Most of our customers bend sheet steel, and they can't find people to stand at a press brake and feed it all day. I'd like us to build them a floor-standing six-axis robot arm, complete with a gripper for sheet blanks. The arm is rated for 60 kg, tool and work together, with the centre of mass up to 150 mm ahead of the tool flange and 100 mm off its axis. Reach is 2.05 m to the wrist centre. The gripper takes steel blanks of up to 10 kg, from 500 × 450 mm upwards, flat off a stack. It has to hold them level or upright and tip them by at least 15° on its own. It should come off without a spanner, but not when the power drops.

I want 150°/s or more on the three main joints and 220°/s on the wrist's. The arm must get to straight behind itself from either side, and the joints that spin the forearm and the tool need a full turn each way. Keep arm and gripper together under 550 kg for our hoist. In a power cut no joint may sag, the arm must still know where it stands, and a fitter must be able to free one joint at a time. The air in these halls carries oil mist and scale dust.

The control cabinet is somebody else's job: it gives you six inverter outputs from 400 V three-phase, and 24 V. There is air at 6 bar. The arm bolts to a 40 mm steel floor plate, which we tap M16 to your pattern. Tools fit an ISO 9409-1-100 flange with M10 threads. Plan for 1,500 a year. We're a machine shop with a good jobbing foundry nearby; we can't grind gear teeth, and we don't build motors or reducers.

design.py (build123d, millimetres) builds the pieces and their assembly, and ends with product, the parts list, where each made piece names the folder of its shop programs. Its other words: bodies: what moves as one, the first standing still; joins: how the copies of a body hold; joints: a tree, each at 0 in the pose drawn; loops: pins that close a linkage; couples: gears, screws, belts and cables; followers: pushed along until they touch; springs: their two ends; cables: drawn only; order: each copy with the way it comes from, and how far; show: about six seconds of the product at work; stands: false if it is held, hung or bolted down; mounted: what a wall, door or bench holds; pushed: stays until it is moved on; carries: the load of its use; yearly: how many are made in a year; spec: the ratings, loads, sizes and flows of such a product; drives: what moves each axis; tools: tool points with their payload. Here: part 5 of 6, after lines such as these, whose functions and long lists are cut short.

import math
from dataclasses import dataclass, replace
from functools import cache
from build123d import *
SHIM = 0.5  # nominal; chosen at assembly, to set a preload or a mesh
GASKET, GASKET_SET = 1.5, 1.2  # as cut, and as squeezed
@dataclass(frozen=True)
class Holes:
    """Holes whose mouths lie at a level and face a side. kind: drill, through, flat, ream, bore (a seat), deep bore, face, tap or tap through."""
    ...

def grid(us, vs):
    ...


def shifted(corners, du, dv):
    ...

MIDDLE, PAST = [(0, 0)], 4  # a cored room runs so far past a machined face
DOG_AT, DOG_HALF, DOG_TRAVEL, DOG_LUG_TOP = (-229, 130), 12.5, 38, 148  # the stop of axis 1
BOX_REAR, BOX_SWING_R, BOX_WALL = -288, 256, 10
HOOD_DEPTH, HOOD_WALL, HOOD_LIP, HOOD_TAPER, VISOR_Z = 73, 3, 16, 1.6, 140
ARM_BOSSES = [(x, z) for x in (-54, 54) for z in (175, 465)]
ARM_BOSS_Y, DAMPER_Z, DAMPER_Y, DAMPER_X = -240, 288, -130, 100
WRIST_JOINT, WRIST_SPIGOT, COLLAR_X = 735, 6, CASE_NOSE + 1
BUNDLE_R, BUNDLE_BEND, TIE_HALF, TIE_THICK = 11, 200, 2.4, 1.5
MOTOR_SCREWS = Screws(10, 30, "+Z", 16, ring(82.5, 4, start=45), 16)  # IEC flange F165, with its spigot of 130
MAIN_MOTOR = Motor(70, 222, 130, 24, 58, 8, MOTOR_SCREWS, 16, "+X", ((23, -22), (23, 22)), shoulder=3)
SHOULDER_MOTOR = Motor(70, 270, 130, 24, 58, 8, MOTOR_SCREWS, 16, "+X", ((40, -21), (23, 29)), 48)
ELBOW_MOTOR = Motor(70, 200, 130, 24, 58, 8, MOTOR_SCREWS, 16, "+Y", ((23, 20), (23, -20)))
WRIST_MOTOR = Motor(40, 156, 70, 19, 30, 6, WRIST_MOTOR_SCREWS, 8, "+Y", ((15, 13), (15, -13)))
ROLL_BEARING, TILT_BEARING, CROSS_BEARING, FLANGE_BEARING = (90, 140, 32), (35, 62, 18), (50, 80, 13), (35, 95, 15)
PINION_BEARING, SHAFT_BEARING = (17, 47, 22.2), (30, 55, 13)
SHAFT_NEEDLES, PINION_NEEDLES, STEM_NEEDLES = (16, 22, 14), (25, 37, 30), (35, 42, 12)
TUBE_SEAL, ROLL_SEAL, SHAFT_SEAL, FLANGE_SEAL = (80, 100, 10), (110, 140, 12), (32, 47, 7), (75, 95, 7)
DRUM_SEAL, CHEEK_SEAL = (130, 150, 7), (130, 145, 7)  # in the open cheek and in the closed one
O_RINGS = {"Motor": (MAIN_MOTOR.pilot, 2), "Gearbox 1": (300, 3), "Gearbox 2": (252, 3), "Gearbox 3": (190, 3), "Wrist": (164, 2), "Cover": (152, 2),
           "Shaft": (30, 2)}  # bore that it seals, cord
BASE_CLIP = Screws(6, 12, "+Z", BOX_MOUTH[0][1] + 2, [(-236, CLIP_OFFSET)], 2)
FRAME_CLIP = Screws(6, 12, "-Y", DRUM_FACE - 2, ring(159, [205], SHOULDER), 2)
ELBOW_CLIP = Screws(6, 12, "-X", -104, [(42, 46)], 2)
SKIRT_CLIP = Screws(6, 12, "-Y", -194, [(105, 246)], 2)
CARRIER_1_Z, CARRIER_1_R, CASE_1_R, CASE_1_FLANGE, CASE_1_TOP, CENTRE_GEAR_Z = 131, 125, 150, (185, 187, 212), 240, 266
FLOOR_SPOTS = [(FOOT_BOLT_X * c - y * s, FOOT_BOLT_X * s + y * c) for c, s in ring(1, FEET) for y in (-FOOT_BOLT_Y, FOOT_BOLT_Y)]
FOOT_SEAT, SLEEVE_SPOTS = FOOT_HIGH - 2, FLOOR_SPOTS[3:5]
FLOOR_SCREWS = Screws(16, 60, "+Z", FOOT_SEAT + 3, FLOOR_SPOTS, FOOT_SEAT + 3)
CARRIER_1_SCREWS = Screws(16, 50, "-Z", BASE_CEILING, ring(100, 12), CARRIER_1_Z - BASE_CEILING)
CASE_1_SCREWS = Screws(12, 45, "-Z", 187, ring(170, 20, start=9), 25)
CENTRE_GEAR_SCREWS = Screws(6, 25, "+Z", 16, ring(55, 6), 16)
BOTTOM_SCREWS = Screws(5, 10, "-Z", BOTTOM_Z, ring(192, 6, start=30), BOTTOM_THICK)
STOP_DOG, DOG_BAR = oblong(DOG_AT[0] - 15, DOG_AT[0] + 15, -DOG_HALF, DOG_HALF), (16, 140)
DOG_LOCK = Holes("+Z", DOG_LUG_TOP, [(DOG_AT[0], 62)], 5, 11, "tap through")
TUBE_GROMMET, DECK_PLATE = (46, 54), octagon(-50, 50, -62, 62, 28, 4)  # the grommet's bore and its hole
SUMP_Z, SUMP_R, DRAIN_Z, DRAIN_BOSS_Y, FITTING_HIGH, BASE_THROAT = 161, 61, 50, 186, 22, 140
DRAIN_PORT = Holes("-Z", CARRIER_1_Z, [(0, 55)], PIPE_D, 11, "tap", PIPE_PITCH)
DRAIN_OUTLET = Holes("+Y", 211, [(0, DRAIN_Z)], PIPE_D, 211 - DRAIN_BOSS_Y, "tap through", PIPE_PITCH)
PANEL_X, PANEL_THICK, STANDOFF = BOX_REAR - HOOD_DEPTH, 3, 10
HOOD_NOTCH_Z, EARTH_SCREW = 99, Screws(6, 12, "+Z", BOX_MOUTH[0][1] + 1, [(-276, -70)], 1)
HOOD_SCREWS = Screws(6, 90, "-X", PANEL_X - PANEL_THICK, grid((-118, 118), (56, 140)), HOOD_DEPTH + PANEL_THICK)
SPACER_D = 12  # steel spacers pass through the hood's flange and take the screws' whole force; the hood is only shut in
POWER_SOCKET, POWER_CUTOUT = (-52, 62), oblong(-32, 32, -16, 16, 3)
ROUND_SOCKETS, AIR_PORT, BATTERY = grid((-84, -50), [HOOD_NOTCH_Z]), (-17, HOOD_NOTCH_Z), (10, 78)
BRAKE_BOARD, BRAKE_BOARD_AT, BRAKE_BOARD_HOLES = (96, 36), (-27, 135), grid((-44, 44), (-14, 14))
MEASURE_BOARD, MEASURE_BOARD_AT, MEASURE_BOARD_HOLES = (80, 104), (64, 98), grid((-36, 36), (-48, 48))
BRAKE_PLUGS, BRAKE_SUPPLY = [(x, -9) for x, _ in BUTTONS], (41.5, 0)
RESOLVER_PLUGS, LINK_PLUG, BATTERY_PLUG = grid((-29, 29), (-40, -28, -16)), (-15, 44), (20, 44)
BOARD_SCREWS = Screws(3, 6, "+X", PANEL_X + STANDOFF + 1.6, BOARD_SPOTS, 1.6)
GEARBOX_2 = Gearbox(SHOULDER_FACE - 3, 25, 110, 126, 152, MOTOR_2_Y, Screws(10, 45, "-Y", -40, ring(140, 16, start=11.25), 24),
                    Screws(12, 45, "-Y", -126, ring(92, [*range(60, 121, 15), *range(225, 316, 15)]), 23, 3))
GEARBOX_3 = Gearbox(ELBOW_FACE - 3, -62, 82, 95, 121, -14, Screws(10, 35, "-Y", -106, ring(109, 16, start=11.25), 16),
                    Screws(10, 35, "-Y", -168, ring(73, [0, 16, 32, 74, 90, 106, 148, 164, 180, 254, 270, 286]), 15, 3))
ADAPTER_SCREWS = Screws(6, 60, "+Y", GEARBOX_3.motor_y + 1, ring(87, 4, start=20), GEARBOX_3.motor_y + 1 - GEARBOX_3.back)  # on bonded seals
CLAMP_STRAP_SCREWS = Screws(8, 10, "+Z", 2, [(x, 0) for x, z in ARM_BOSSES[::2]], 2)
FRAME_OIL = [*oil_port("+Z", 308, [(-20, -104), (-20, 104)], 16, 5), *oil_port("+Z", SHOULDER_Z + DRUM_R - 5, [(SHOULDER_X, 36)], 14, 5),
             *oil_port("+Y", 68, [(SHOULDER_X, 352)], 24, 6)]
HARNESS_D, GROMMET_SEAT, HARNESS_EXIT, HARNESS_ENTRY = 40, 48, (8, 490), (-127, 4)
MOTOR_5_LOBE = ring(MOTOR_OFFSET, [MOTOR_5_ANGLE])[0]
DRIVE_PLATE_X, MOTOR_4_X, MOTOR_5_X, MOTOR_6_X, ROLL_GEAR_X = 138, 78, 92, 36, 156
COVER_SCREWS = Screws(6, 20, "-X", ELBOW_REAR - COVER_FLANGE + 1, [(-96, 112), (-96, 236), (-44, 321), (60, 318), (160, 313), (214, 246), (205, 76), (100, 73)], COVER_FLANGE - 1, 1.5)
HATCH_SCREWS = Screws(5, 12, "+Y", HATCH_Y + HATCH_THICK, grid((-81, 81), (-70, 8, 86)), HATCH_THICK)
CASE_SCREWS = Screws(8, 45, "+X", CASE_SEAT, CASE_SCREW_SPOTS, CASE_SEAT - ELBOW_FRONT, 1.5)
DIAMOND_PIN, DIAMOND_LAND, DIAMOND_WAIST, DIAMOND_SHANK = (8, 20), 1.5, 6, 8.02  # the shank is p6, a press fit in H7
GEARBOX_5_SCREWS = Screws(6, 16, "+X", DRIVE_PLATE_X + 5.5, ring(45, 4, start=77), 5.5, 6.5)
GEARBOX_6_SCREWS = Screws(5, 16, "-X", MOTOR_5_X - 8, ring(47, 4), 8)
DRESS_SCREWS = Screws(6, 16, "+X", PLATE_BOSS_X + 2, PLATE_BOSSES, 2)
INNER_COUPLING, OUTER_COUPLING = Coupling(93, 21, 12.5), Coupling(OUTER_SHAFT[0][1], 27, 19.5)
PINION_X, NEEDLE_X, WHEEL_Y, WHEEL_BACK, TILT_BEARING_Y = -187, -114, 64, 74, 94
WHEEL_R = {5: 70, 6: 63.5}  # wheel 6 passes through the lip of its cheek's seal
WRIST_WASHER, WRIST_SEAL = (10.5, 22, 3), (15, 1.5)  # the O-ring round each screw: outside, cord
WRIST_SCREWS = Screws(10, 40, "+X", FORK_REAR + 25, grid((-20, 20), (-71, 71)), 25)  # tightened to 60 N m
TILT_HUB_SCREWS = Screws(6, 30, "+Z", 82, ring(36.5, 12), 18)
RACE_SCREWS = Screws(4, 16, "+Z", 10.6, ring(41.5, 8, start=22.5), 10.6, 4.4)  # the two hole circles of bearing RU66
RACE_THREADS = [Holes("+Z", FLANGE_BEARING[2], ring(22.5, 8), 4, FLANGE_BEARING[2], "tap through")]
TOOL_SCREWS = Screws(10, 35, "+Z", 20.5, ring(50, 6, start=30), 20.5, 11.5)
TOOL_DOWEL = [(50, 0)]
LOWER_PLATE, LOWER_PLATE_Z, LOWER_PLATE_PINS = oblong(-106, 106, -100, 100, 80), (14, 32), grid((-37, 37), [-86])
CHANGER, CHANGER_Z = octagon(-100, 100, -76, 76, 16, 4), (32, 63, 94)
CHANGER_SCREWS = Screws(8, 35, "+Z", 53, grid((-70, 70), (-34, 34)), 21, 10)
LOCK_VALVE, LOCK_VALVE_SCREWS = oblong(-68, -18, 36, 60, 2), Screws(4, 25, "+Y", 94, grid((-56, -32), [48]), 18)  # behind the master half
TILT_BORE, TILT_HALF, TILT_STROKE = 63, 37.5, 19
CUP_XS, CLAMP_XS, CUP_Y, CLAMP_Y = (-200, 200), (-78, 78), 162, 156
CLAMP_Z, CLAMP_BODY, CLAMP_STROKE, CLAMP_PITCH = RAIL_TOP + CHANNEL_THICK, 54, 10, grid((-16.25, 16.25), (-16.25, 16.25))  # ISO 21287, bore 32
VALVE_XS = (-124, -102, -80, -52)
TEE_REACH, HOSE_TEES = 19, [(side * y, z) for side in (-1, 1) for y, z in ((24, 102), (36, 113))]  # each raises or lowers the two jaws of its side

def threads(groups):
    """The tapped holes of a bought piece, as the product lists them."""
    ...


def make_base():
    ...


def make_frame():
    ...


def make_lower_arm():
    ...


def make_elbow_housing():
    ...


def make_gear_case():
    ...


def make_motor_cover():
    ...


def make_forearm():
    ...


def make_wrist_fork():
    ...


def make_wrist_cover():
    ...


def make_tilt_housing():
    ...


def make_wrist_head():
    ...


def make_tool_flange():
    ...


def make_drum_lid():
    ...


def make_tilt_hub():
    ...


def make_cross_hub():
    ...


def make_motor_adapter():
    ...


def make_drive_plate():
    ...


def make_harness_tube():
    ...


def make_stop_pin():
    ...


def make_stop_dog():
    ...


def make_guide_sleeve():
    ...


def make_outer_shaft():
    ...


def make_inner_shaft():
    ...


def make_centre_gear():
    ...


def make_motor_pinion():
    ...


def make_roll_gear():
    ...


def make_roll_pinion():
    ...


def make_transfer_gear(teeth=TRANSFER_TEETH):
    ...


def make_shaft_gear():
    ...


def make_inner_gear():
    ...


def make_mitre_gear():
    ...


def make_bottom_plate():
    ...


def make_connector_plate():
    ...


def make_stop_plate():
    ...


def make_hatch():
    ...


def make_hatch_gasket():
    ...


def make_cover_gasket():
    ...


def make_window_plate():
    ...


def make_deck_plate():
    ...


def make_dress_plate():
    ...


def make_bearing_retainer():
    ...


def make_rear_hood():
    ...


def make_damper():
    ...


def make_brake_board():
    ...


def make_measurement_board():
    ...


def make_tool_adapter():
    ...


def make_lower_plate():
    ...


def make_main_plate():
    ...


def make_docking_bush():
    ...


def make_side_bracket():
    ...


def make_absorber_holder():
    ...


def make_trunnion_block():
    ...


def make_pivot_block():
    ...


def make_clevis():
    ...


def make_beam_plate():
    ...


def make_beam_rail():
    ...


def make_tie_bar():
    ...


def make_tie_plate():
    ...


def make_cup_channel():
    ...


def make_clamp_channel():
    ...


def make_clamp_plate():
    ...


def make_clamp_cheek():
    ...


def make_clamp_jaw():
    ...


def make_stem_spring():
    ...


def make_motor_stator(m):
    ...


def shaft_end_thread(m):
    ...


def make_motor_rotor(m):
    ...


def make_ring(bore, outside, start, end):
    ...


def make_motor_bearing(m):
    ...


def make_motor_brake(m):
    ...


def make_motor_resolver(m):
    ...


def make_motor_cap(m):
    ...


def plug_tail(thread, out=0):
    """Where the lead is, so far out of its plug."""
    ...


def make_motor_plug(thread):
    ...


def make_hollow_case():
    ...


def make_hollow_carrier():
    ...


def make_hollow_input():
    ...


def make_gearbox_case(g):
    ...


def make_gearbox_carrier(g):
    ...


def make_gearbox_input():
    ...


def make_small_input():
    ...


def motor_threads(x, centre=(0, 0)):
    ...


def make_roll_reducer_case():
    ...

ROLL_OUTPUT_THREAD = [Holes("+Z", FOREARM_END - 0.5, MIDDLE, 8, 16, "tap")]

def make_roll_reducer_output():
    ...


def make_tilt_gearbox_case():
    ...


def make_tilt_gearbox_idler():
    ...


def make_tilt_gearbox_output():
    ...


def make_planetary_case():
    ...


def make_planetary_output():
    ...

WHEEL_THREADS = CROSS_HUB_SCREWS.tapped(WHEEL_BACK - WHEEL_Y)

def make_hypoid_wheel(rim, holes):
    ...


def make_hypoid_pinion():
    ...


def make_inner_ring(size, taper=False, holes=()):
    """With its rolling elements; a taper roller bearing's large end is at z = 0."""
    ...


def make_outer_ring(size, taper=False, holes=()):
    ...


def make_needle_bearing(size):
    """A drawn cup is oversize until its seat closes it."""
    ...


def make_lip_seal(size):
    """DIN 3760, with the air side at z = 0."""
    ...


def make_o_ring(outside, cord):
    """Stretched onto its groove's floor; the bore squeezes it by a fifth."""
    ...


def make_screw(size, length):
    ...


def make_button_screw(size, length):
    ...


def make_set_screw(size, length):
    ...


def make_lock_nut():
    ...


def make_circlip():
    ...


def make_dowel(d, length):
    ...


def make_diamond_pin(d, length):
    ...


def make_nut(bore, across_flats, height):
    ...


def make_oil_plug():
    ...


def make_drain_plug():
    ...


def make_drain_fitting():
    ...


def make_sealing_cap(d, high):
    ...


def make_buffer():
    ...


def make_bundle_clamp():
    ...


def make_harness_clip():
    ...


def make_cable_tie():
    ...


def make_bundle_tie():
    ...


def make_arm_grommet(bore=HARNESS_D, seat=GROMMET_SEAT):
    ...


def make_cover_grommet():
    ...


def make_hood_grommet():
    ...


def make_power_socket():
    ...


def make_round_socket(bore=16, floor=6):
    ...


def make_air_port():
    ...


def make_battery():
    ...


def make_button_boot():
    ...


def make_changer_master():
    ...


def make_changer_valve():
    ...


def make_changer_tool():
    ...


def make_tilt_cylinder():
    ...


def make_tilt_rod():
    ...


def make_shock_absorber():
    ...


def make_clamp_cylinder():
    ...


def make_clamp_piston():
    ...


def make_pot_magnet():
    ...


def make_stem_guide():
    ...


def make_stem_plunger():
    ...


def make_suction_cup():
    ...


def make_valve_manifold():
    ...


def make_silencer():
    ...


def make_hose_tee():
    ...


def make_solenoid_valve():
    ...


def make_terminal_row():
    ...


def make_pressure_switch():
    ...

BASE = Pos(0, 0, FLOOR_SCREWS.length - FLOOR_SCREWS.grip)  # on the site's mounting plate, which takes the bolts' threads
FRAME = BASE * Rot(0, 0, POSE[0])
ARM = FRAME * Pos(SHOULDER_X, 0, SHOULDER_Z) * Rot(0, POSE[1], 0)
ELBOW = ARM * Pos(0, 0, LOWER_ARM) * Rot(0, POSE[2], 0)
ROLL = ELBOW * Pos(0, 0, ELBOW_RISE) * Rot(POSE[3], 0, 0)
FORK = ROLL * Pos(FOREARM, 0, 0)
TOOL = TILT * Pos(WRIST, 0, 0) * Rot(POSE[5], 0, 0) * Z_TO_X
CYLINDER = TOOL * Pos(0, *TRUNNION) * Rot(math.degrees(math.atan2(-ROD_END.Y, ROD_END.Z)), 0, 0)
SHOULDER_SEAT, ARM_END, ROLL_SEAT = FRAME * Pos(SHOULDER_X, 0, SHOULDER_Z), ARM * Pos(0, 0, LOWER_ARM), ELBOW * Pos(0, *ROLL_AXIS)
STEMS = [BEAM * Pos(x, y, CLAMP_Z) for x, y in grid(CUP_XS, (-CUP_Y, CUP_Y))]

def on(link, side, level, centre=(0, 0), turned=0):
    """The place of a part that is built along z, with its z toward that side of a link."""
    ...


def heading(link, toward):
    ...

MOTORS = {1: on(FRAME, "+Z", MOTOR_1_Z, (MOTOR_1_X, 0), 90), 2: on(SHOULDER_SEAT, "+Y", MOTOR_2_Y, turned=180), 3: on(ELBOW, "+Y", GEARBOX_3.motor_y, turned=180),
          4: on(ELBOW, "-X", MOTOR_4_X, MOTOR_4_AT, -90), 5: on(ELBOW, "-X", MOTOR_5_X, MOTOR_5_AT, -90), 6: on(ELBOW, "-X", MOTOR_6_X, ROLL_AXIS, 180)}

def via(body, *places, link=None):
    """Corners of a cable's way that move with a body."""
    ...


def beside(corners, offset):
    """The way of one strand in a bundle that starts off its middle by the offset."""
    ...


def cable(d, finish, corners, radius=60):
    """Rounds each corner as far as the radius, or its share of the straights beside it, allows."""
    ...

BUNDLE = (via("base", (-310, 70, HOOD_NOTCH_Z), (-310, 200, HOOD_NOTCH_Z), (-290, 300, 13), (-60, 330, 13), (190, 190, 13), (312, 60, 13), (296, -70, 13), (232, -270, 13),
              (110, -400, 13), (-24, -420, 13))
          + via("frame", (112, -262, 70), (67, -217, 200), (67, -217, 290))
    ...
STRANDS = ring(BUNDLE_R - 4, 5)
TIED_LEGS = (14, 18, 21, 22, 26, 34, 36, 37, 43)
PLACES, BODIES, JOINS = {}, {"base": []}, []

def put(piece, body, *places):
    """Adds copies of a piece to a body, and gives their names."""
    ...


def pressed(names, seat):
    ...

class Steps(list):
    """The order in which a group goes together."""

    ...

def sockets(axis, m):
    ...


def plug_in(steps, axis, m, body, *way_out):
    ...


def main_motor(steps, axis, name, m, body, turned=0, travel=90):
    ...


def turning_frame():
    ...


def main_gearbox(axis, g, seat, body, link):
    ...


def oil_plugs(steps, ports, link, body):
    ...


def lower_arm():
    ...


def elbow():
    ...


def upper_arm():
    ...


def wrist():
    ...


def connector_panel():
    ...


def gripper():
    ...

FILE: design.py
def robot():
    steps = Steps().start(put("Base", "base", BASE))
    steps.fit(pressed(put("Guide sleeve", "base", *(BASE * Pos(*s, 0) for s in SLEEVE_SPOTS)), "Base-1"), BASE, "-Z", 30)
    steps.fit(put("Stop dog", "stop dog", BASE), BASE, "+Z", 90)
    steps.fit(put("Dowel 16x140", "base", on(BASE, "+Y", -DOG_BAR[1] / 2, DOG_AT)), BASE, "+Y", 220)
    steps.lock(DOG_LOCK, "base", BASE)
    steps.mount("frame", turning_frame(), BASE, "+Z", 120)
    steps.screw(CARRIER_1_SCREWS, "base", BASE)
    steps.fit(put("Drain fitting", "base", on(BASE, "-Z", CARRIER_1_Z, DRAIN_PORT.spots[0])), BASE, "-Z", 150)
    steps.fit(put("Drain fitting", "base", on(BASE, "-Y", DRAIN_BOSS_Y, DRAIN_OUTLET.spots[0])), BASE, "-Y", 40)
    steps.fit(put("Drain plug", "base", on(BASE, "+Y", DRAIN_OUTLET.level - 1, DRAIN_OUTLET.spots[0])), BASE, "+Y", 20)
    steps.mount("gearbox 2", main_gearbox(2, GEARBOX_2, SHOULDER_SEAT, "frame", ARM), FRAME, "-Y", 200)
    steps.screw(GEARBOX_2.case_screws, "frame", SHOULDER_SEAT)
    main_motor(steps, 2, "Shoulder motor", SHOULDER_MOTOR, "frame", travel=130)
    steps.clip(FRAME_CLIP, "frame", FRAME, 180)
    steps.clip(SKIRT_CLIP, "frame", FRAME, 180)
    oil_plugs(steps, FRAME_OIL, FRAME, "frame")
    steps.mount("lower arm", lower_arm(), ARM, "-Y", 100)
    steps.screw(GEARBOX_2.carrier_screws, "lower arm", ARM)
    steps.mount("elbow", elbow(), ARM, "+Y", 100)
    steps.screw(GEARBOX_3.carrier_screws, "lower arm", ARM_END)
    steps.mount("upper arm", upper_arm(), ELBOW, "+X", 300)
    steps.screw(CASE_SCREWS, "elbow", ELBOW)
    steps.stretch(put("Wrist O-ring", "forearm", on(ROLL, "+X", WRIST_JOINT - 3.25)))
    steps.mount("wrist", wrist(), ROLL, "+X", 60)
    for y, z in WRIST_SCREWS.spots:
        steps.fit(put("Wrist washer", "forearm", on(FORK, "-X", WRIST_SCREWS.seat, (y, z))), FORK, "+Z" if z > 0 else "-Z", 40)
        screw = put("Screw M10x40", "forearm", on(FORK, "+X", WRIST_SCREWS.seat, (y, z)))
        steps.append({"put": screw, "path": [heading(FORK, (WRIST_SCREWS.length + 2, 0, 0)), heading(FORK, (0, 0, z))]})
    plug_in(steps, 1, MAIN_MOTOR, "frame")
    plug_in(steps, 2, SHOULDER_MOTOR, "frame")
    plug_in(steps, 3, ELBOW_MOTOR, "elbow", (0, 8, 0), (-170, 0, 0))
    for axis in (4, 5, 6):
        plug_in(steps, axis, WRIST_MOTOR, "elbow", (-90, 0, 0))
    steps.clip(ELBOW_CLIP, "elbow", ELBOW, 180)
    steps.clip(BASE_CLIP, "base", BASE, -90, "-X", 70)
    steps.washers("Earth terminal", EARTH_SCREW, EARTH_SCREW.grip, "base", BASE, side="-X")
    steps.screw(EARTH_SCREW, "base", BASE)
    behind, aside = ELBOW * Pos(-GASKET_SET, 0, 0), ELBOW * Pos(0, GASKET_SET, 0)
    steps.fit(put("Cover gasket", "elbow", ELBOW), ELBOW, "-X", 70)
    cover = Steps().start(put("Motor cover", "elbow", behind))
    cover.fit(pressed(put("Cover grommet", "elbow", behind), "Motor cover-1"), ELBOW, "+X", 70)
    steps.mount("motor cover", cover, ELBOW, "-X", 70)
    steps.screw(COVER_SCREWS, "elbow", behind)
    steps.fit(put("Hatch gasket", "elbow", ELBOW), ELBOW, "+Y", 45)
    for piece, screws, place in (("Hatch", HATCH_SCREWS, aside), ("Dress plate", DRESS_SCREWS, ELBOW)):
        steps.fit(put(piece, "elbow", place), ELBOW, screws.side, 45)
        steps.screw(screws, "elbow", place)
    hood = Steps().start(put("Rear hood", "base", BASE))
    hood.fit(put("Hood grommet", "base", BASE), BASE, "+X", 45)
    steps.mount("hood", hood, BASE, "-X", 90)
    steps.fit(put("Spacer", "base", *(on(BASE, "-X", BOX_REAR, s) for s in HOOD_SCREWS.spots)), BASE, "-X", 100)
    steps.mount("panel", connector_panel(), BASE, "-X", 60)
    steps.screw(HOOD_SCREWS, "base", BASE)
    steps.fit(put("Bottom plate", "base", BASE), BASE, "-Z", 20)
    steps.screw(BOTTOM_SCREWS, "base", BASE)
    for x, y in FLOOR_SPOTS:
        for piece, z in (("Washer M16", FOOT_SEAT), ("Floor screw", FLOOR_SCREWS.seat)):
            steps.append({"put": put(piece, "base", BASE * Pos(x, y, z)), "path": [[0, 0, 62], [x, y, 0]]})
    strap = on(ARM, "-Y", ARM_BOSS_Y + 10, (0, ARM_BOSSES[0][1]))
    steps.fit(put("Bundle clamp", "lower arm", strap), ARM, "-Y", 20)
    steps.screw(CLAMP_STRAP_SCREWS, "lower arm", strap)
    steps.append({"put": put("Cable tie", "forearm", ROLL_SEAT), "in_place": "tied"})
    JOINS.append(["Cable tie-1", "Forearm-1", "tie"])
    straights = cable(2 * BUNDLE_R, "black rubber", BUNDLE, BUNDLE_BEND)["through"][::2]
    for body, at, along in (straights[k] for k in TIED_LEGS):
        steps.append({"put": put("Bundle tie", body, Plane(at, z_dir=along).location), "in_place": "tied"})
    steps.fit(pressed(put("Dowel 8x20", "tool", on(TOOL, "+Z", -10, TOOL_DOWEL[0])), "Tool flange-1"), TOOL, "+Z", 20)
    steps.fit(put("Tool adapter", "tool", TOOL), TOOL, "+Z", 30)
    plate = Steps().start(put("Lower plate", "tool", TOOL))
    plate.fit(pressed(put("Dowel 8x20", "tool", *(on(TOOL, "+Z", LOWER_PLATE_Z[0] + 3, s) for s in LOWER_PLATE_PINS)), "Lower plate-1"), TOOL, "+Z", 20)
    steps.mount("lower plate", plate, TOOL, "+Z", 20)
    steps.screw(TOOL_SCREWS, "tool", TOOL)
    steps.fit(put("Changer master half", "tool", TOOL), TOOL, "+Z", 20)
    steps.screw(CHANGER_SCREWS, "tool", TOOL)
    steps.fit(put("Changer valve", "tool", TOOL), TOOL, "+Y", 30)
    steps.screw(LOCK_VALVE_SCREWS, "tool", TOOL)
    steps.mount("gripper", gripper(), TOOL, "+Z", 40)
    return steps


ORDER = robot()


def copies(piece, shape):
    return [place * shape for place in PLACES[piece]]


if __name__ == "__main__":
    assembly = Compound(children=[
        *copies("Base", make_base()),  # Base
        *copies("Frame", make_frame()),  # Frame
        *copies("Lower arm", make_lower_arm()),  # Lower arm
        *copies("Forearm", make_forearm()),  # Forearm
        *copies("Tilt housing", make_tilt_housing()),  # Tilt housing
        *copies("Wrist head", make_wrist_head()),  # Wrist head
        *copies("Elbow housing", make_elbow_housing()),  # Elbow housing
        *copies("Gear case", make_gear_case()),  # Gear case
        *copies("Motor cover", make_motor_cover()),  # Motor cover
        *copies("Wrist fork", make_wrist_fork()),  # Wrist fork
        *copies("Wrist cover", make_wrist_cover()),  # Wrist cover
        *copies("Centre gear", make_centre_gear()),  # Centre gear
        *copies("Motor pinion", make_motor_pinion()),  # Motor pinion
        *copies("Roll gear", make_roll_gear()),  # Roll gear
        *copies("Roll pinion", make_roll_pinion()),  # Roll pinion
        *copies("Transfer gear", make_transfer_gear()),  # Transfer gear
        *copies("Shaft gear", make_shaft_gear()),  # Shaft gear
        *copies("Mitre gear", make_mitre_gear()),  # Mitre gear
        *copies("Tool flange", make_tool_flange()),  # Tool flange
        *copies("Tilt hub", make_tilt_hub()),  # Tilt hub
        *copies("Cross hub", make_cross_hub()),  # Cross hub
        *copies("Outer shaft", make_outer_shaft()),  # Outer shaft
        *copies("Stop pin", make_stop_pin()),  # Stop pin
        *copies("Bearing retainer", make_bearing_retainer()),  # Bearing retainer
        *copies("Inner shaft", make_inner_shaft()),  # Inner shaft
        *copies("Drum lid", make_drum_lid()),  # Drum lid
        *copies("Harness tube", make_harness_tube()),  # Harness tube
        *copies("Stop dog", make_stop_dog()),  # Stop dog
        *copies("Guide sleeve", make_guide_sleeve()),  # Guide sleeve
        *copies("Docking bush", make_docking_bush()),  # Docking bush
        *copies("Tie bar", make_tie_bar()),  # Tie bar
        *copies("Clamp jaw", make_clamp_jaw()),  # Clamp jaw
        *copies("Bottom plate", make_bottom_plate()),  # Bottom plate
        *copies("Connector plate", make_connector_plate()),  # Connector plate
        *copies("Stop plate", make_stop_plate()),  # Stop plate
        *copies("Dress plate", make_dress_plate()),  # Dress plate
        *copies("Hatch", make_hatch()),  # Hatch
        *copies("Cup channel", make_cup_channel()),  # Cup channel
        *copies("Clamp channel", make_clamp_channel()),  # Clamp channel
        *copies("Motor adapter", make_motor_adapter()),  # Motor adapter
        *copies("Drive plate", make_drive_plate()),  # Drive plate
        *copies("Tool adapter", make_tool_adapter()),  # Tool adapter
        *copies("Lower plate", make_lower_plate()),  # Lower plate
        *copies("Main plate", make_main_plate()),  # Main plate
        *copies("Side bracket", make_side_bracket()),  # Side bracket
        *copies("Absorber holder", make_absorber_holder()),  # Absorber holder
        *copies("Trunnion block", make_trunnion_block()),  # Trunnion block
        *copies("Pivot block", make_pivot_block()),  # Pivot block
        *copies("Clevis", make_clevis()),  # Clevis
        *copies("Beam plate", make_beam_plate()),  # Beam plate
        *copies("Beam rail", make_beam_rail()),  # Beam rail
        *copies("Tie plate", make_tie_plate()),  # Tie plate
        *copies("Clamp plate", make_clamp_plate()),  # Clamp plate
        *copies("Clamp cheek", make_clamp_cheek()),  # Clamp cheek
        *copies("Rear hood", make_rear_hood()),  # Rear hood
        *copies("Damper", make_damper()),  # Damper
        *copies("Brake board", make_brake_board()),  # Brake board
        *copies("Measurement board", make_measurement_board()),  # Measurement board
        *copies("Inner gear", make_inner_gear()),  # Inner gear
        *copies("Window plate", make_window_plate()),  # Window plate
        *copies("Deck plate", make_deck_plate()),  # Deck plate
        *copies("Cover gasket", make_cover_gasket()),  # Cover gasket
        *copies("Hatch gasket", make_hatch_gasket()),  # Hatch gasket
        *copies("Main motor stator", make_motor_stator(MAIN_MOTOR)),  # Main motor stator
        *copies("Main motor rotor", make_motor_rotor(MAIN_MOTOR)),  # Main motor rotor
        *copies("Main motor bearing", make_motor_bearing(MAIN_MOTOR)),  # Main motor bearing
        *copies("Main motor brake", make_motor_brake(MAIN_MOTOR)),  # Main motor brake
        *copies("Main motor resolver", make_motor_resolver(MAIN_MOTOR)),  # Main motor resolver
        *copies("Main motor cap", make_motor_cap(MAIN_MOTOR)),  # Main motor cap
        *copies("Shoulder motor stator", make_motor_stator(SHOULDER_MOTOR)),  # Shoulder motor stator
        *copies("Shoulder motor rotor", make_motor_rotor(SHOULDER_MOTOR)),  # Shoulder motor rotor
        *copies("Shoulder motor bearing", make_motor_bearing(SHOULDER_MOTOR)),  # Shoulder motor bearing
        *copies("Shoulder motor brake", make_motor_brake(SHOULDER_MOTOR)),  # Shoulder motor brake
        *copies("Shoulder motor resolver", make_motor_resolver(SHOULDER_MOTOR)),  # Shoulder motor resolver
        *copies("Shoulder motor cap", make_motor_cap(SHOULDER_MOTOR)),  # Shoulder motor cap
        *copies("Elbow motor stator", make_motor_stator(ELBOW_MOTOR)),  # Elbow motor stator
        *copies("Elbow motor rotor", make_motor_rotor(ELBOW_MOTOR)),  # Elbow motor rotor
        *copies("Elbow motor bearing", make_motor_bearing(ELBOW_MOTOR)),  # Elbow motor bearing
        *copies("Elbow motor brake", make_motor_brake(ELBOW_MOTOR)),  # Elbow motor brake
        *copies("Elbow motor resolver", make_motor_resolver(ELBOW_MOTOR)),  # Elbow motor resolver
        *copies("Elbow motor cap", make_motor_cap(ELBOW_MOTOR)),  # Elbow motor cap
        *copies("Wrist motor stator", make_motor_stator(WRIST_MOTOR)),  # Wrist motor stator
        *copies("Wrist motor rotor", make_motor_rotor(WRIST_MOTOR)),  # Wrist motor rotor
        *copies("Wrist motor bearing", make_motor_bearing(WRIST_MOTOR)),  # Wrist motor bearing
        *copies("Wrist motor brake", make_motor_brake(WRIST_MOTOR)),  # Wrist motor brake
        *copies("Wrist motor resolver", make_motor_resolver(WRIST_MOTOR)),  # Wrist motor resolver
        *copies("Wrist motor cap", make_motor_cap(WRIST_MOTOR)),  # Wrist motor cap
        *copies("Gearbox 1 case", make_hollow_case()),  # Gearbox 1 case
        *copies("Gearbox 1 carrier", make_hollow_carrier()),  # Gearbox 1 carrier
        *copies("Gearbox 1 input", make_hollow_input()),  # Gearbox 1 input
        *copies("Gearbox 2 case", make_gearbox_case(GEARBOX_2)),  # Gearbox 2 case
        *copies("Gearbox 2 carrier", make_gearbox_carrier(GEARBOX_2)),  # Gearbox 2 carrier
        *copies("Gearbox 2 input", make_gearbox_input()),  # Gearbox 2 input
        *copies("Gearbox 3 case", make_gearbox_case(GEARBOX_3)),  # Gearbox 3 case
        *copies("Gearbox 3 carrier", make_gearbox_carrier(GEARBOX_3)),  # Gearbox 3 carrier
        *copies("Gearbox 3 input", make_gearbox_input()),  # Gearbox 3 input
        *copies("Reducer 4 case", make_roll_reducer_case()),  # Reducer 4 case
        *copies("Reducer 4 output", make_roll_reducer_output()),  # Reducer 4 output
        *copies("Reducer 4 input", make_small_input()),  # Reducer 4 input
        *copies("Gearbox 5 output", make_tilt_gearbox_output()),  # Gearbox 5 output
        *copies("Gearbox 5 idler", make_tilt_gearbox_idler()),  # Gearbox 5 idler
        *copies("Gearbox 5 input", make_small_input()),  # Gearbox 5 input
        *copies("Gearbox 5 case", make_tilt_gearbox_case()),  # Gearbox 5 case
        *copies("Gearbox 6 case", make_planetary_case()),  # Gearbox 6 case
        *copies("Gearbox 6 output", make_planetary_output()),  # Gearbox 6 output
        *copies("Gearbox 6 input", make_small_input()),  # Gearbox 6 input
        *copies("Hypoid pinion 5", make_hypoid_pinion()),  # Hypoid pinion 5
        *copies("Hypoid pinion 6", make_hypoid_pinion()),  # Hypoid pinion 6
        *copies("Hypoid wheel 5", make_hypoid_wheel(WHEEL_R[5], TILT_HUB_SCREWS.clear(8))),  # Hypoid wheel 5
        *copies("Hypoid wheel 6", make_hypoid_wheel(WHEEL_R[6], WHEEL_THREADS)),  # Hypoid wheel 6
        *copies("Roll bearing outer ring", make_outer_ring(ROLL_BEARING, taper=True)),  # Roll bearing outer ring
        *copies("Roll bearing inner ring", make_inner_ring(ROLL_BEARING, taper=True)),  # Roll bearing inner ring
        *copies("Tilt bearing outer ring", make_outer_ring(TILT_BEARING, taper=True)),  # Tilt bearing outer ring
        *copies("Tilt bearing inner ring", make_inner_ring(TILT_BEARING, taper=True)),  # Tilt bearing inner ring
        *copies("Cross bearing outer ring", make_outer_ring(CROSS_BEARING)),  # Cross bearing outer ring
        *copies("Cross bearing inner ring", make_inner_ring(CROSS_BEARING)),  # Cross bearing inner ring
        *copies("Flange bearing outer ring", make_outer_ring(FLANGE_BEARING, holes=RACE_SCREWS.clear())),  # Flange bearing outer ring
        *copies("Flange bearing inner ring", make_inner_ring(FLANGE_BEARING, holes=RACE_THREADS)),  # Flange bearing inner ring
        *copies("Pinion bearing outer ring", make_outer_ring(PINION_BEARING)),  # Pinion bearing outer ring
        *copies("Pinion bearing inner ring", make_inner_ring(PINION_BEARING)),  # Pinion bearing inner ring
        *copies("Shaft bearing outer ring", make_outer_ring(SHAFT_BEARING)),  # Shaft bearing outer ring
        *copies("Shaft bearing inner ring", make_inner_ring(SHAFT_BEARING)),  # Shaft bearing inner ring
        *copies("Shaft needle bearing", make_needle_bearing(SHAFT_NEEDLES)),  # Shaft needle bearing
        *copies("Pinion needle bearing", make_ring(PINION_NEEDLES[0] + 0.04, PINION_NEEDLES[1], 0, PINION_NEEDLES[2])),  # Pinion needle bearing
        *copies("Stem needle bearing", make_needle_bearing(STEM_NEEDLES)),  # Stem needle bearing
        *copies("Tube seal", make_lip_seal(TUBE_SEAL)),  # Tube seal
        *copies("Roll seal", make_lip_seal(ROLL_SEAL)),  # Roll seal
        *copies("Drum seal", make_lip_seal(DRUM_SEAL)),  # Drum seal
        *copies("Cheek seal", make_lip_seal(CHEEK_SEAL)),  # Cheek seal
        *copies("Shaft seal", make_lip_seal(SHAFT_SEAL)),  # Shaft seal
        *copies("Flange seal", make_lip_seal(FLANGE_SEAL)),  # Flange seal
        *copies("Motor O-ring", make_o_ring(*O_RINGS["Motor"])),  # Motor O-ring
        *copies("Gearbox 1 O-ring", make_o_ring(*O_RINGS["Gearbox 1"])),  # Gearbox 1 O-ring
        *copies("Gearbox 2 O-ring", make_o_ring(*O_RINGS["Gearbox 2"])),  # Gearbox 2 O-ring
        *copies("Gearbox 3 O-ring", make_o_ring(*O_RINGS["Gearbox 3"])),  # Gearbox 3 O-ring
        *copies("Wrist O-ring", make_o_ring(*O_RINGS["Wrist"])),  # Wrist O-ring
        *copies("Cover O-ring", make_o_ring(*O_RINGS["Cover"])),  # Cover O-ring
        *copies("Shaft O-ring", make_o_ring(*O_RINGS["Shaft"])),  # Shaft O-ring
        *copies("Dowel 16x140", make_dowel(16, 140)),  # Dowel 16x140
        *copies("Screw M6x25", make_screw(6, 25)),  # Screw M6x25
        *copies("Screw M12x45", make_screw(12, 45)),  # Screw M12x45
        *copies("Screw M8x20", make_screw(8, 20)),  # Screw M8x20
        *copies("Screw M8x16", make_screw(8, 16)),  # Screw M8x16
        *copies("Screw M10x30", make_screw(10, 30)),  # Screw M10x30
        *copies("Screw M16x50", make_screw(16, 50)),  # Screw M16x50
        *copies("Screw M10x45", make_screw(10, 45)),  # Screw M10x45
        *copies("Screw M6x12", make_screw(6, 12)),  # Screw M6x12
        *copies("Screw M6x60", make_screw(6, 60)),  # Screw M6x60
        *copies("Screw M10x35", make_screw(10, 35)),  # Screw M10x35
        *copies("Dowel 8x20", make_dowel(8, 20)),  # Dowel 8x20
        *copies("Diamond pin", make_diamond_pin(*DIAMOND_PIN)),  # Diamond pin
        *copies("Screw M8x30", make_screw(8, 30)),  # Screw M8x30
        *copies("Screw M6x16", make_screw(6, 16)),  # Screw M6x16
        *copies("Screw M5x16", make_screw(5, 16)),  # Screw M5x16
        *copies("Screw M8x45", make_screw(8, 45)),  # Screw M8x45
        *copies("Screw M5x10", make_screw(5, 10)),  # Screw M5x10
        *copies("Screw M4x12", make_screw(4, 12)),  # Screw M4x12
        *copies("Screw M6x30", make_screw(6, 30)),  # Screw M6x30
        *copies("Screw M4x16", make_screw(4, 16)),  # Screw M4x16
        *copies("Screw M8x40", make_screw(8, 40)),  # Screw M8x40
        *copies("Screw M4x25", make_screw(4, 25)),  # Screw M4x25
        *copies("Screw M10x40", make_screw(10, 40)),  # Screw M10x40
        *copies("Screw M6x20", make_screw(6, 20)),  # Screw M6x20
        *copies("Screw M5x12", make_screw(5, 12)),  # Screw M5x12
        *copies("Screw M3x8", make_screw(3, 8)),  # Screw M3x8
        *copies("Screw M3x6", make_screw(3, 6)),  # Screw M3x6
        *copies("Screw M6x90", make_screw(6, 90)),  # Screw M6x90
        *copies("Screw M8x10", make_screw(8, 10)),  # Screw M8x10
        *copies("Screw M8x35", make_screw(8, 35)),  # Screw M8x35
        *copies("Screw M4x20", make_screw(4, 20)),  # Screw M4x20
        *copies("Screw M5x20", make_screw(5, 20)),  # Screw M5x20
        *copies("Screw M5x35", make_screw(5, 35)),  # Screw M5x35
        *copies("Dowel 12x60", make_dowel(12, 60)),  # Dowel 12x60
        *copies("Dowel 12x50", make_dowel(12, 50)),  # Dowel 12x50
        *copies("Floor screw", make_screw(FLOOR_SCREWS.size, FLOOR_SCREWS.length)),  # Floor screw
        *copies("Washer M16", make_ring(17, 30, 0, 3)),  # Washer M16
        *copies("Washer M8", make_ring(8.4, 16, 0, 1.6)),  # Washer M8
        *copies("End washer", make_ring(8.4, 24, 0, 4)),  # End washer
        *copies("Pinion washer", make_ring(8.4, 32, 0, 4)),  # Pinion washer
        *copies("Keeper washer", make_ring(5.3, 15, 0, 1.2)),  # Keeper washer
        *copies("Button screw", make_button_screw(8, 16)),  # Button screw
        *copies("Set screw", make_set_screw(5, 8)),  # Set screw
        *copies("Nut M4", make_nut(4, 7, 5)),  # Nut M4
        *copies("Lock nut", make_lock_nut()),  # Lock nut
        *copies("Roll shim", make_ring(90.2, 110, 0, SHIM)),  # Roll shim
        *copies("Tilt shim", make_ring(50, 61.8, 0, SHIM)),  # Tilt shim
        *copies("Bonded seal M6", make_ring(6.7, 11, 0, 1)),  # Bonded seal M6
        *copies("Wrist washer", make_ring(*WRIST_WASHER[:2], 0, WRIST_WASHER[2])),  # Wrist washer
        *copies("Screw O-ring", make_o_ring(WRIST_SEAL[0] - 0.4 * WRIST_SEAL[1], WRIST_SEAL[1])),  # Screw O-ring
        *copies("Spline washer", make_ring(8.4, 40, 0, 4)),  # Spline washer
        *copies("Pinion shim", make_ring(17.1, 24, 0, SHIM)),  # Pinion shim
        *copies("Mitre shim", make_ring(25, 35, 0, SHIM)),  # Mitre shim
        *copies("Motor plug M40", make_motor_plug(40)),  # Motor plug M40
        *copies("Motor plug M23", make_motor_plug(23)),  # Motor plug M23
        *copies("Motor plug M15", make_motor_plug(15)),  # Motor plug M15
        *copies("Arm grommet", make_arm_grommet()),  # Arm grommet
        *copies("Tube grommet", make_arm_grommet(*TUBE_GROMMET)),  # Tube grommet
        *copies("Cover grommet", make_cover_grommet()),  # Cover grommet
        *copies("Cable tie", make_cable_tie()),  # Cable tie
        *copies("Bundle tie", make_bundle_tie()),  # Bundle tie
        *copies("Changer valve", make_changer_valve()),  # Changer valve
        *copies("Flange cap", make_sealing_cap(25, 7)),  # Flange cap
        *copies("Harness clip", make_harness_clip()),  # Harness clip
        *copies("Hood grommet", make_hood_grommet()),  # Hood grommet
        *copies("Pot magnet", make_pot_magnet()),  # Pot magnet
        *copies("Circlip", make_circlip()),  # Circlip
        *copies("Sealing cap", make_sealing_cap(62, 8)),  # Sealing cap
        *copies("Oil plug", make_oil_plug()),  # Oil plug
        *copies("Drain plug", make_drain_plug()),  # Drain plug
        *copies("Drain fitting", make_drain_fitting()),  # Drain fitting
        *copies("Buffer", make_buffer()),  # Buffer
        *copies("Bundle clamp", make_bundle_clamp()),  # Bundle clamp
        *copies("Spacer", make_ring(6.4, SPACER_D, 0, HOOD_DEPTH)),  # Spacer
        *copies("Standoff", make_nut(3, 5.5, STANDOFF)),  # Standoff
        *copies("Power socket", make_power_socket()),  # Power socket
        *copies("Signal socket", make_round_socket()),  # Signal socket
        *copies("User socket", make_round_socket()),  # User socket
        *copies("Air port", make_air_port()),  # Air port
        *copies("Earth terminal", make_ring(6.4, 12, 0, 1)),  # Earth terminal
        *copies("Socket nut", make_nut(20, 24, 4)),  # Socket nut
        *copies("Button boot", make_button_boot()),  # Button boot
        *copies("Battery", make_battery()),  # Battery
        *copies("Changer master half", make_changer_master()),  # Changer master half
        *copies("Changer tool half", make_changer_tool()),  # Changer tool half
        *copies("Tilt cylinder", make_tilt_cylinder()),  # Tilt cylinder
        *copies("Tilt rod", make_tilt_rod()),  # Tilt rod
        *copies("Shock absorber", make_shock_absorber()),  # Shock absorber
        *copies("Pivot bush", make_ring(12.05, 16, 0, 40)),  # Pivot bush
        *copies("Clamp cylinder", make_clamp_cylinder()),  # Clamp cylinder
        *copies("Clamp piston", make_clamp_piston()),  # Clamp piston
        *copies("Stem guide", make_stem_guide()),  # Stem guide
        *copies("Stem plunger", make_stem_plunger()),  # Stem plunger
        *copies("Stem spring", make_stem_spring()),  # Stem spring
        *copies("Stem nut", make_nut(16, 22, 6)),  # Stem nut
        *copies("Suction cup", make_suction_cup()),  # Suction cup
        *copies("Valve manifold", make_valve_manifold()),  # Valve manifold
        *copies("Solenoid valve", make_solenoid_valve()),  # Solenoid valve
        *copies("Silencer", make_silencer()),  # Silencer
        *copies("Hose tee", make_hose_tee()),  # Hose tee
        *copies("Terminal row", make_terminal_row()),  # Terminal row
        *copies("Pressure switch", make_pressure_switch()),  # Pressure switch
    ])


# ================================================================ cables and hoses
# The harness twists in the tube on axis 1, and hangs in a free loop at axes 2 and 3
# The loop at axis 3 lies behind the elbow housing, never between it and the arm. The leads are drawn without screen and sleeve
RISER = via("base", (-266, 0, 65), (0, 0, 65)) + via("frame", (0, 0, 318))
ARM_RUN = (via("frame", (0, 0, 346), (-7, -67, 390), (-7, -67, 730), (96, -67, 812))
           + via("lower arm", (10, -67, 290), (10, -67, 172), (10, -175, 172), *((10, y, HARNESS_EXIT[1]) for y in (-175, -56)), (-130, -42, 440), (-220, 4, 560))
           + via("elbow", (*HARNESS_ENTRY, -118), (*HARNESS_ENTRY, 100)))
SLOT, POLE_PITCH, SOCKET_BACK, PLUG_HIGH = 9.5, 10.5, PANEL_X + 13, 2
# For each motor: the diameter of its power lead, its leads' places in the harness, the corners that they take, and how far they run straight into their plugs.
BRANCHES = {1: (MAIN_MOTOR, 9, ((-1, 1.5), (0, 1.5)), [(-16, 10, 380), (-70, 150, 420)], (40, 40)),
            2: (SHOULDER_MOTOR, 12, ((1.1, 0.62), (1, 1.55)), [(-6, 14, 390), (-10, 120, 470)], (50, 60)),
            3: (ELBOW_MOTOR, 9, ((1, -0.5), (1, -1.5)), [(-134, 12, 178), (-142, 168, 178)], (32, 40)),
            4: (WRIST_MOTOR, 7, ((0, 0.5), (0, -0.5)), [(-130, 8, 140), (-124, 70, 140)], (30, 36)),
            5: (WRIST_MOTOR, 7, ((-1, 0.5), (0, -1.5)), [(-130, 2, 130), (-152, 20, 210), (-136, 90, 226)], (46, 52)),
            6: (WRIST_MOTOR, 7, ((-1, -0.5), (-1, -1.5)), [(-128, -6, 126), (-158, -13, 180)], (24, 28))}


def on_measure_board(plug):
    y, z = shifted([plug], *MEASURE_BOARD_AT)[0]
    return via("base", (BOARD_SCREWS.seat + PLUG_HIGH, y, z), (-318, y, z))


def on_brake_board(plug):
    y, z = BRAKE_BOARD_AT[0] - plug[0], BRAKE_BOARD_AT[1] + plug[1]
    return via("base", (BOARD_SCREWS.seat + PLUG_HIGH, y, z), (-326, y, z))


def in_socket(centre, dy=0, dz=0, free=-318):
    return via("base", *((x, centre[0] + dy, centre[1] + dz) for x in (SOCKET_BACK, free)))


def motor_leads(axis):
    m, power, slots, corners, straights = BRANCHES[axis]
    body, trunk = ("frame", RISER) if axis < 3 else ("elbow", RISER + ARM_RUN)
    pin = SLOT * (axis - 3.5)
    starts, leads = (in_socket(POWER_SOCKET, POLE_PITCH * (axis - 3.5), -5, -326), on_measure_board(RESOLVER_PLUGS[axis - 1])), []
    for k, (d, finish) in enumerate(((power, "orange rubber"), (5, "green rubber"))):
        thread, plug = sockets(axis, m)[k]
        last = via(body, *((a - 8 * k, b, c + 8 * k) for a, b, c in corners)) + via(body, plug_tail(thread, straights[k]), plug_tail(thread), link=plug)
        leads.append(cable(d, finish, starts[k] + beside(trunk, Vector(0, *slots[k]) * SLOT) + last))
    return leads + [cable(3, "red plastic", in_socket(POWER_SOCKET, pin, 9, -326) + on_brake_board(BRAKE_PLUGS[6 - axis])[::-1])]

def tool_bundle():
    starts = [in_socket(AIR_PORT, free=-312), *(in_socket(ROUND_SOCKETS[1], dy, dz, -310 + dy) for dy, dz in grid((-4, 4), (-4, 4)))]
    return [cable(8, "black rubber", start + beside(BUNDLE, Vector(u, 0, v)), BUNDLE_BEND) for start, (u, v) in zip(starts, STRANDS)]


def changer_lines():
    """On the robot's side of the changer: air and 24 V from its module to the valve, and the valve's hoses that lock and unlock"""
    left, right = LOCK_VALVE[0][0], LOCK_VALVE[1][0]
    return [*(cable(d, finish, via("tool", (-112, 30, z), (-112, 85, z), (left, 85, z))) for d, finish, z in ((6, "black rubber", 43), (3, "white plastic", 54))),
            *(cable(4, "black rubber", via("tool", (right, 90, z), (x, 90, z), (x, 76, z))) for x, z in ((34, 42), (50, 54)))]


def gripper_lines():
    """Air from the changer to the valves, from these to the cylinders, cups and vacuum switch, and the wires of valves and switch."""
    def from_changer(y):
        return via("tool", *((u, v, CHANGER_Z[2] - 15) for u, v in ((-124, y), (-124, 88), (146, 88))), (132, 72, 160), (116, 10, 226))

    def from_manifold(x, z=8):
        return via("beam", (x, -34, z), (x, 0, z))

    lines = [cable(6, "black rubber", from_changer(30) + via("beam", (60, 20, -20)) + from_manifold(-44)[::-1]),
             cable(6, "black rubber", beside(from_changer(30), Vector(heading(TOOL, (-8, 0, 0)))) + via("beam", (110, 0, 0), (110, -36, 0))),
             cable(3, "white plastic", via("beam", (120, -50, -14), (120, -50, -40), (150, -104, -84), (200, -84, -84), (200, -84, -66))),
             cable(4, "black rubber", from_manifold(-34) + via("beam", (132, 0, 8), (132, -104, -96), (192, -84, -96), (192, -84, -66)))]
    for k, x in enumerate(VALVE_XS):
        lines.append(cable(3, "white plastic", via("beam", (66 + 6 * k, -60, -14), (66 + 6 * k, -60, -44), (90, -14, -30), (50, -14 + 3.5 * k, 12), (x, -14 + 3.5 * k, 12), (x, -24, -48), (x, -56, -48))))
    for x, z in ((-56, 12), (-64, 106)):
        lines.append(cable(6, "black rubber", from_manifold(x) + via("beam", (x - 10, 40, -10)) + via("tilt cylinder", (-20, TILT_HALF + 22, z), (-20, TILT_HALF, z), link=CYLINDER)))
    for k, (y, z) in enumerate(HOSE_TEES):
        port, side, (dx, rise) = -78 - 12 * k, math.copysign(1, y), ((-12, 16), (12, 44))[k % 2]
        lines.append(cable(4, "black rubber", from_manifold(port, 14) + via("beam", (port, 0, 52), (0, y, 52), (0, y, z - TEE_REACH))))
        for x in CLAMP_XS:
            lines.append(cable(4, "black rubber", via("beam", (math.copysign(TEE_REACH, x), y, z), (x + dx, y, z), (x + dx, 80 * side, z),
                                                      (x + dx, 112 * side, CLAMP_Z + rise), (x + dx, (CLAMP_Y - 23.5) * side, CLAMP_Z + rise))))
    for k, (x, y) in enumerate(grid(CUP_XS, (-1, 1))):
        port = -82 - 12 * k
        lines.append(cable(6, "black rubber", via("beam", (port, -34, 3), (port, 24, 3), (port, 24, 58), (x * 1.28, 24 * y, 58), (x * 1.2, 124 * y, 0))
                           + via(f"stem {k + 1}", (0, 0, -84), (0, 0, -44), link=STEMS[k])))
    return lines


CABLES = [*(lead for axis in MOTORS for lead in motor_leads(axis)),
          cable(5, "grey plastic", in_socket(ROUND_SOCKETS[0]) + on_measure_board(LINK_PLUG)[::-1]),
          cable(4, "red plastic", in_socket(POWER_SOCKET, -28, 9, -326) + on_brake_board(BRAKE_SUPPLY)[::-1]),
          *(cable(2, finish, beside(via("base", (PANEL_X + 36, *BATTERY), (-308, *BATTERY)) + on_measure_board(BATTERY_PLUG)[::-1], Vector(0, dy, 0)))
            for finish, dy in (("red plastic", -1.25), ("black plastic", 1.25))),
          cable(4, "yellow plastic", in_socket(POWER_SOCKET, 28, -12, -330) + via("base", *((x, EARTH_SCREW.spots[0][1], EARTH_SCREW.seat + 2) for x in (-306, EARTH_SCREW.spots[0][0] - 5)))),
          cable(10, "black plastic", via("base", (*DRAIN_PORT.spots[0], CARRIER_1_Z - FITTING_HIGH), (*DRAIN_PORT.spots[0], DRAIN_Z), (0, DRAIN_BOSS_Y - FITTING_HIGH, DRAIN_Z))),  # the drain hose
          *tool_bundle(), *changer_lines(), *gripper_lines()]


# ================================================================ product
WHITE, IRON, CAST_ALLOY, GEAR_STEEL, PLATE_ALLOY = "#e6e4df paint", "ductile iron", "aluminium A356", "case-hardening steel 16MnCr5", "aluminium 6061-T6"


def made(material, finish, *names):
    return {name: {"folder": name.lower().replace(" ", "_"), "material": material, "finish": finish} for name in names}


def bought(name, grams, finish="steel", material="steel", tapped=(), male=None):
    """male: diameter, pitch and the thread's two ends in z."""
    listed = threads(tapped) + ([{"male": True, "d": male[0], "pitch": male[1], "from": [0, 0, male[2]], "to": [0, 0, male[3]]}] if male else [])
    return {"bought": name, "finish": finish, "material": material, **({"grams": grams} if grams else {}), **({"threads": listed} if listed else {})}


def motor_pieces(piece, m, rating, grams):
    name = f"AC servo motor 400 V {rating}, with resolver, PTC and 24 V spring brake"
    parts = (("stator", WHITE, "steel"), ("rotor", "steel", "steel"), ("bearing", "ground steel", "bearing steel"), ("brake", "blackened steel", "steel"),
             ("resolver", "copper", "steel"), ("cap", WHITE, "aluminium"))
    return {f"{piece} {part}": bought(name, g, finish, material, {"rotor": shaft_end_thread(m), "cap": m.sockets}.get(part, ())) for (part, finish, material), g in zip(parts, grams)}


def unit_pieces(piece, name, finish="steel", **parts):
    return {f"{piece} {part}": bought(name, grams, finish if part == "case" else "ground steel", tapped=tapped) for part, (grams, tapped) in parts.items()}


def bearing_pieces(piece, name, size, inner_threads=()):
    name = f"{name}, {size[0]} x {size[1]} x {size[2]}"
    return {f"{piece} outer ring": bought(name, 0, "ground steel", "bearing steel"), f"{piece} inner ring": bought(name, 0, "ground steel", "bearing steel", inner_threads)}


def rubber(name, **more):
    return bought(name, 0, "black rubber", "rubber FKM" if "FKM" in name else "rubber NBR", **more)


def nut_thread(d, pitch, height):
    return [Holes("+Z", height, MIDDLE, d, height, "tap through", pitch)]


HYPOID_SETS = {axis: f"hypoid reducer gear set 10 to 1, wheel {2 * rim:g}, offset 20, lapped as a pair" for axis, rim in WHEEL_R.items()}
PINION_THREAD = {"male": True, "d": 17, "pitch": 1, "from": [PINION_X - 8, 0, 0], "to": [PINION_X + 1, 0, 0]}
CHANGER_NAME, TILT_CYLINDER_NAME = "pneumatic ball-lock robot tool changer with locking spring and lock sensors, 100 kg with or without air", "steel-bodied air cylinder 63 x 19 with end locks of 2100 N, trunnion and rod eye, 6 bar"
CLAMP_NAME, STEM_NAME = "compact air cylinder 32 x 10, inside thread M8, 6 bar", "spring level compensator M16 x 1, stroke 40, G1/4"
VALVE_NAME = "valve island with three 5/2 solenoid valves and a vacuum ejector, 24 V 3 W"
PAINTED_SCREWS = [f"Screw M{s.size}x{s.length}" for s in (CASE_1_SCREWS, GEARBOX_2.case_screws, GEARBOX_3.case_screws, MOTOR_SCREWS, CASE_SCREWS, WRIST_SCREWS)]  # once tight
PIECES = {
    **made(IRON, WHITE, "Base", "Frame", "Lower arm", "Forearm", "Tilt housing", "Wrist head"),
    **made(CAST_ALLOY, WHITE, "Elbow housing", "Gear case", "Motor cover", "Wrist fork", "Wrist cover"),
    **made("alloy steel 42CrMo4", "steel", "Centre gear", "Roll gear"),
    **made(GEAR_STEEL, "ground steel", "Motor pinion", "Roll pinion", "Transfer gear", "Shaft gear", "Mitre gear"),
    **made("alloy steel 42CrMo4", "blackened steel", "Tool flange"),
    **made("alloy steel 42CrMo4", "steel", "Tilt hub", "Cross hub", "Outer shaft"),
    **made("alloy steel 42CrMo4", "zinc steel", "Stop pin"),
    **made("wear steel 450 HB", "steel", "Bearing retainer"),
    **made("hardened shaft steel", "ground steel", "Inner shaft"),
    **made("steel C45", "steel", "Drum lid", "Harness tube"),
    **made("steel C45", "zinc steel", "Stop dog", "Guide sleeve", "Docking bush", "Tie bar", "Clamp jaw"),
    **made("steel DC01", "zinc steel", "Bottom plate", "Connector plate"),
    **made("mild steel S235", "blackened steel", "Stop plate"),
    **made("stainless steel 304", "stainless steel", "Dress plate"),
    **made("aluminium 5052-H32", WHITE, "Hatch"),
    **made("aluminium 5052-H32", "aluminium", "Cup channel", "Clamp channel"),
    **made(PLATE_ALLOY, "aluminium", "Motor adapter", "Drive plate", "Tool adapter", "Lower plate", "Main plate", "Side bracket", "Absorber holder", "Trunnion block",
           "Pivot block", "Clevis", "Beam plate", "Beam rail", "Tie plate", "Clamp plate", "Clamp cheek"),
    **made("PC-ABS V0", "black plastic", "Rear hood"),
    **made("rubber NBR", "black rubber", "Damper"),
    **made("FR4", "green plastic", "Brake board", "Measurement board"),
    **made(GEAR_STEEL, "ground steel", "Inner gear"),
    **made("steel DC01", WHITE, "Window plate", "Deck plate"),
    **made("rubber NBR", "black rubber", "Cover gasket", "Hatch gasket"),
    **motor_pieces("Main motor", MAIN_MOTOR, "5 kW, 16 N m", (12600, 4400, 90, 1500, 220, 700)),
    **motor_pieces("Shoulder motor", SHOULDER_MOTOR, "7 kW, 24.5 N m at 25 A, to 6000 rpm", (16000, 6000, 90, 1700, 220, 700)),
    **motor_pieces("Elbow motor", ELBOW_MOTOR, "3.7 kW, 12 N m", (10400, 3700, 90, 1400, 220, 700)),
    **motor_pieces("Wrist motor", WRIST_MOTOR, "1 kW, 3.2 N m", (2400, 1100, 55, 260, 50, 170)),
    **unit_pieces("Gearbox 1", "hollow cycloidal reducer 35 to 1, 1960 N m, with main bearings and drain port", WHITE,
                  case=(19000, ()), carrier=(31000, [*CARRIER_1_SCREWS.tapped(), DRAIN_PORT]), input=(3200, CENTRE_GEAR_SCREWS.tapped())),
    **unit_pieces("Gearbox 2", "cycloidal reducer 185 to 1, 3724 N m, with main bearings", WHITE, case=(13500, ()), carrier=(29500, GEARBOX_2.carrier_screws.tapped()), input=(700, ())),
    **unit_pieces("Gearbox 3", "cycloidal reducer 156 to 1, 1600 N m, with main bearings", WHITE,
                  case=(7000, ADAPTER_SCREWS.tapped()), carrier=(13300, GEARBOX_3.carrier_screws.tapped()), input=(700, ())),
    **unit_pieces("Reducer 4", "cycloidal reducer 41 to 1, 137 N m", case=(1800, motor_threads(MOTOR_4_X)), output=(720, ROLL_OUTPUT_THREAD), input=(160, ())),
    **unit_pieces("Gearbox 5", "hollow-shaft spur gearbox 13 to 1, 40 N m, with clamp hub", "aluminium", output=(520, OUTER_COUPLING.thread), idler=(220, ()), input=(160, ()),
                  case=(1500, GEARBOX_5_SCREWS.tapped() + GEARBOX_6_SCREWS.tapped() + motor_threads(MOTOR_5_X, MOTOR_5_LOBE))),
    **unit_pieces("Gearbox 6", "planetary gearbox 8 to 1, 30 N m, with clamp hub", case=(1300, motor_threads(MOTOR_6_X)), output=(380, INNER_COUPLING.thread), input=(160, ())),
    **{f"Hypoid pinion {axis}": {**bought(name, 0, "ground steel"), "threads": [PINION_THREAD]} for axis, name in HYPOID_SETS.items()},
    **{f"Hypoid wheel {axis}": bought(name, 0, "ground steel", tapped=WHEEL_THREADS * (axis == 6)) for axis, name in HYPOID_SETS.items()},
    **bearing_pieces("Roll bearing", "taper roller bearing 32018", ROLL_BEARING),
    **bearing_pieces("Tilt bearing", "taper roller bearing 32007", TILT_BEARING),
    **bearing_pieces("Cross bearing", "crossed roller bearing", CROSS_BEARING),
    **bearing_pieces("Flange bearing", "crossed roller bearing RU66 with mounting holes", FLANGE_BEARING, RACE_THREADS),
    **bearing_pieces("Pinion bearing", "double-row angular contact bearing 3303", PINION_BEARING),
    **bearing_pieces("Shaft bearing", "sealed ball bearing 6006-2RS", SHAFT_BEARING),
    **{f"{piece} needle bearing": bought(f"drawn cup needle bearing HK{size[0]}{size[2]}" + "-RS" * (piece == "Shaft"), 0, material="bearing steel")
       for piece, size in (("Shaft", SHAFT_NEEDLES), ("Stem", STEM_NEEDLES))},
    **{f"{piece} seal": rubber(f"rotary shaft seal {size[0]} x {size[1]} x {size[2]}, FKM")
       for piece, size in (("Tube", TUBE_SEAL), ("Roll", ROLL_SEAL), ("Shaft", SHAFT_SEAL), ("Drum", DRUM_SEAL), ("Cheek", CHEEK_SEAL), ("Flange", FLANGE_SEAL))},
    **{f"{piece} O-ring": rubber(f"O-ring {0.98 * (outside - 1.6 * cord):.0f} x {cord}, NBR") for piece, (outside, cord) in O_RINGS.items()},
    **{piece: {"bought": piece.replace("Screw", "ISO4762").replace("Dowel", "ISO2338"), "finish": WHITE if piece in PAINTED_SCREWS else "steel"}
       for piece in PLACES if piece.startswith(("Screw", "Dowel"))},
    "Diamond pin": bought("hardened diamond locating pin 8 x 20, shank p6, head 7.96", 0, "ground steel"),
    "Floor screw": bought("foundation bolt M16 x 60, 8.8", 0, "blackened steel"),
    "Washer M16": bought("washer 17 x 30 x 3", 0),
    "Washer M8": {"bought": "ISO7089 M8"},
    "End washer": bought("hardened washer 8.4 x 24 x 4", 0),
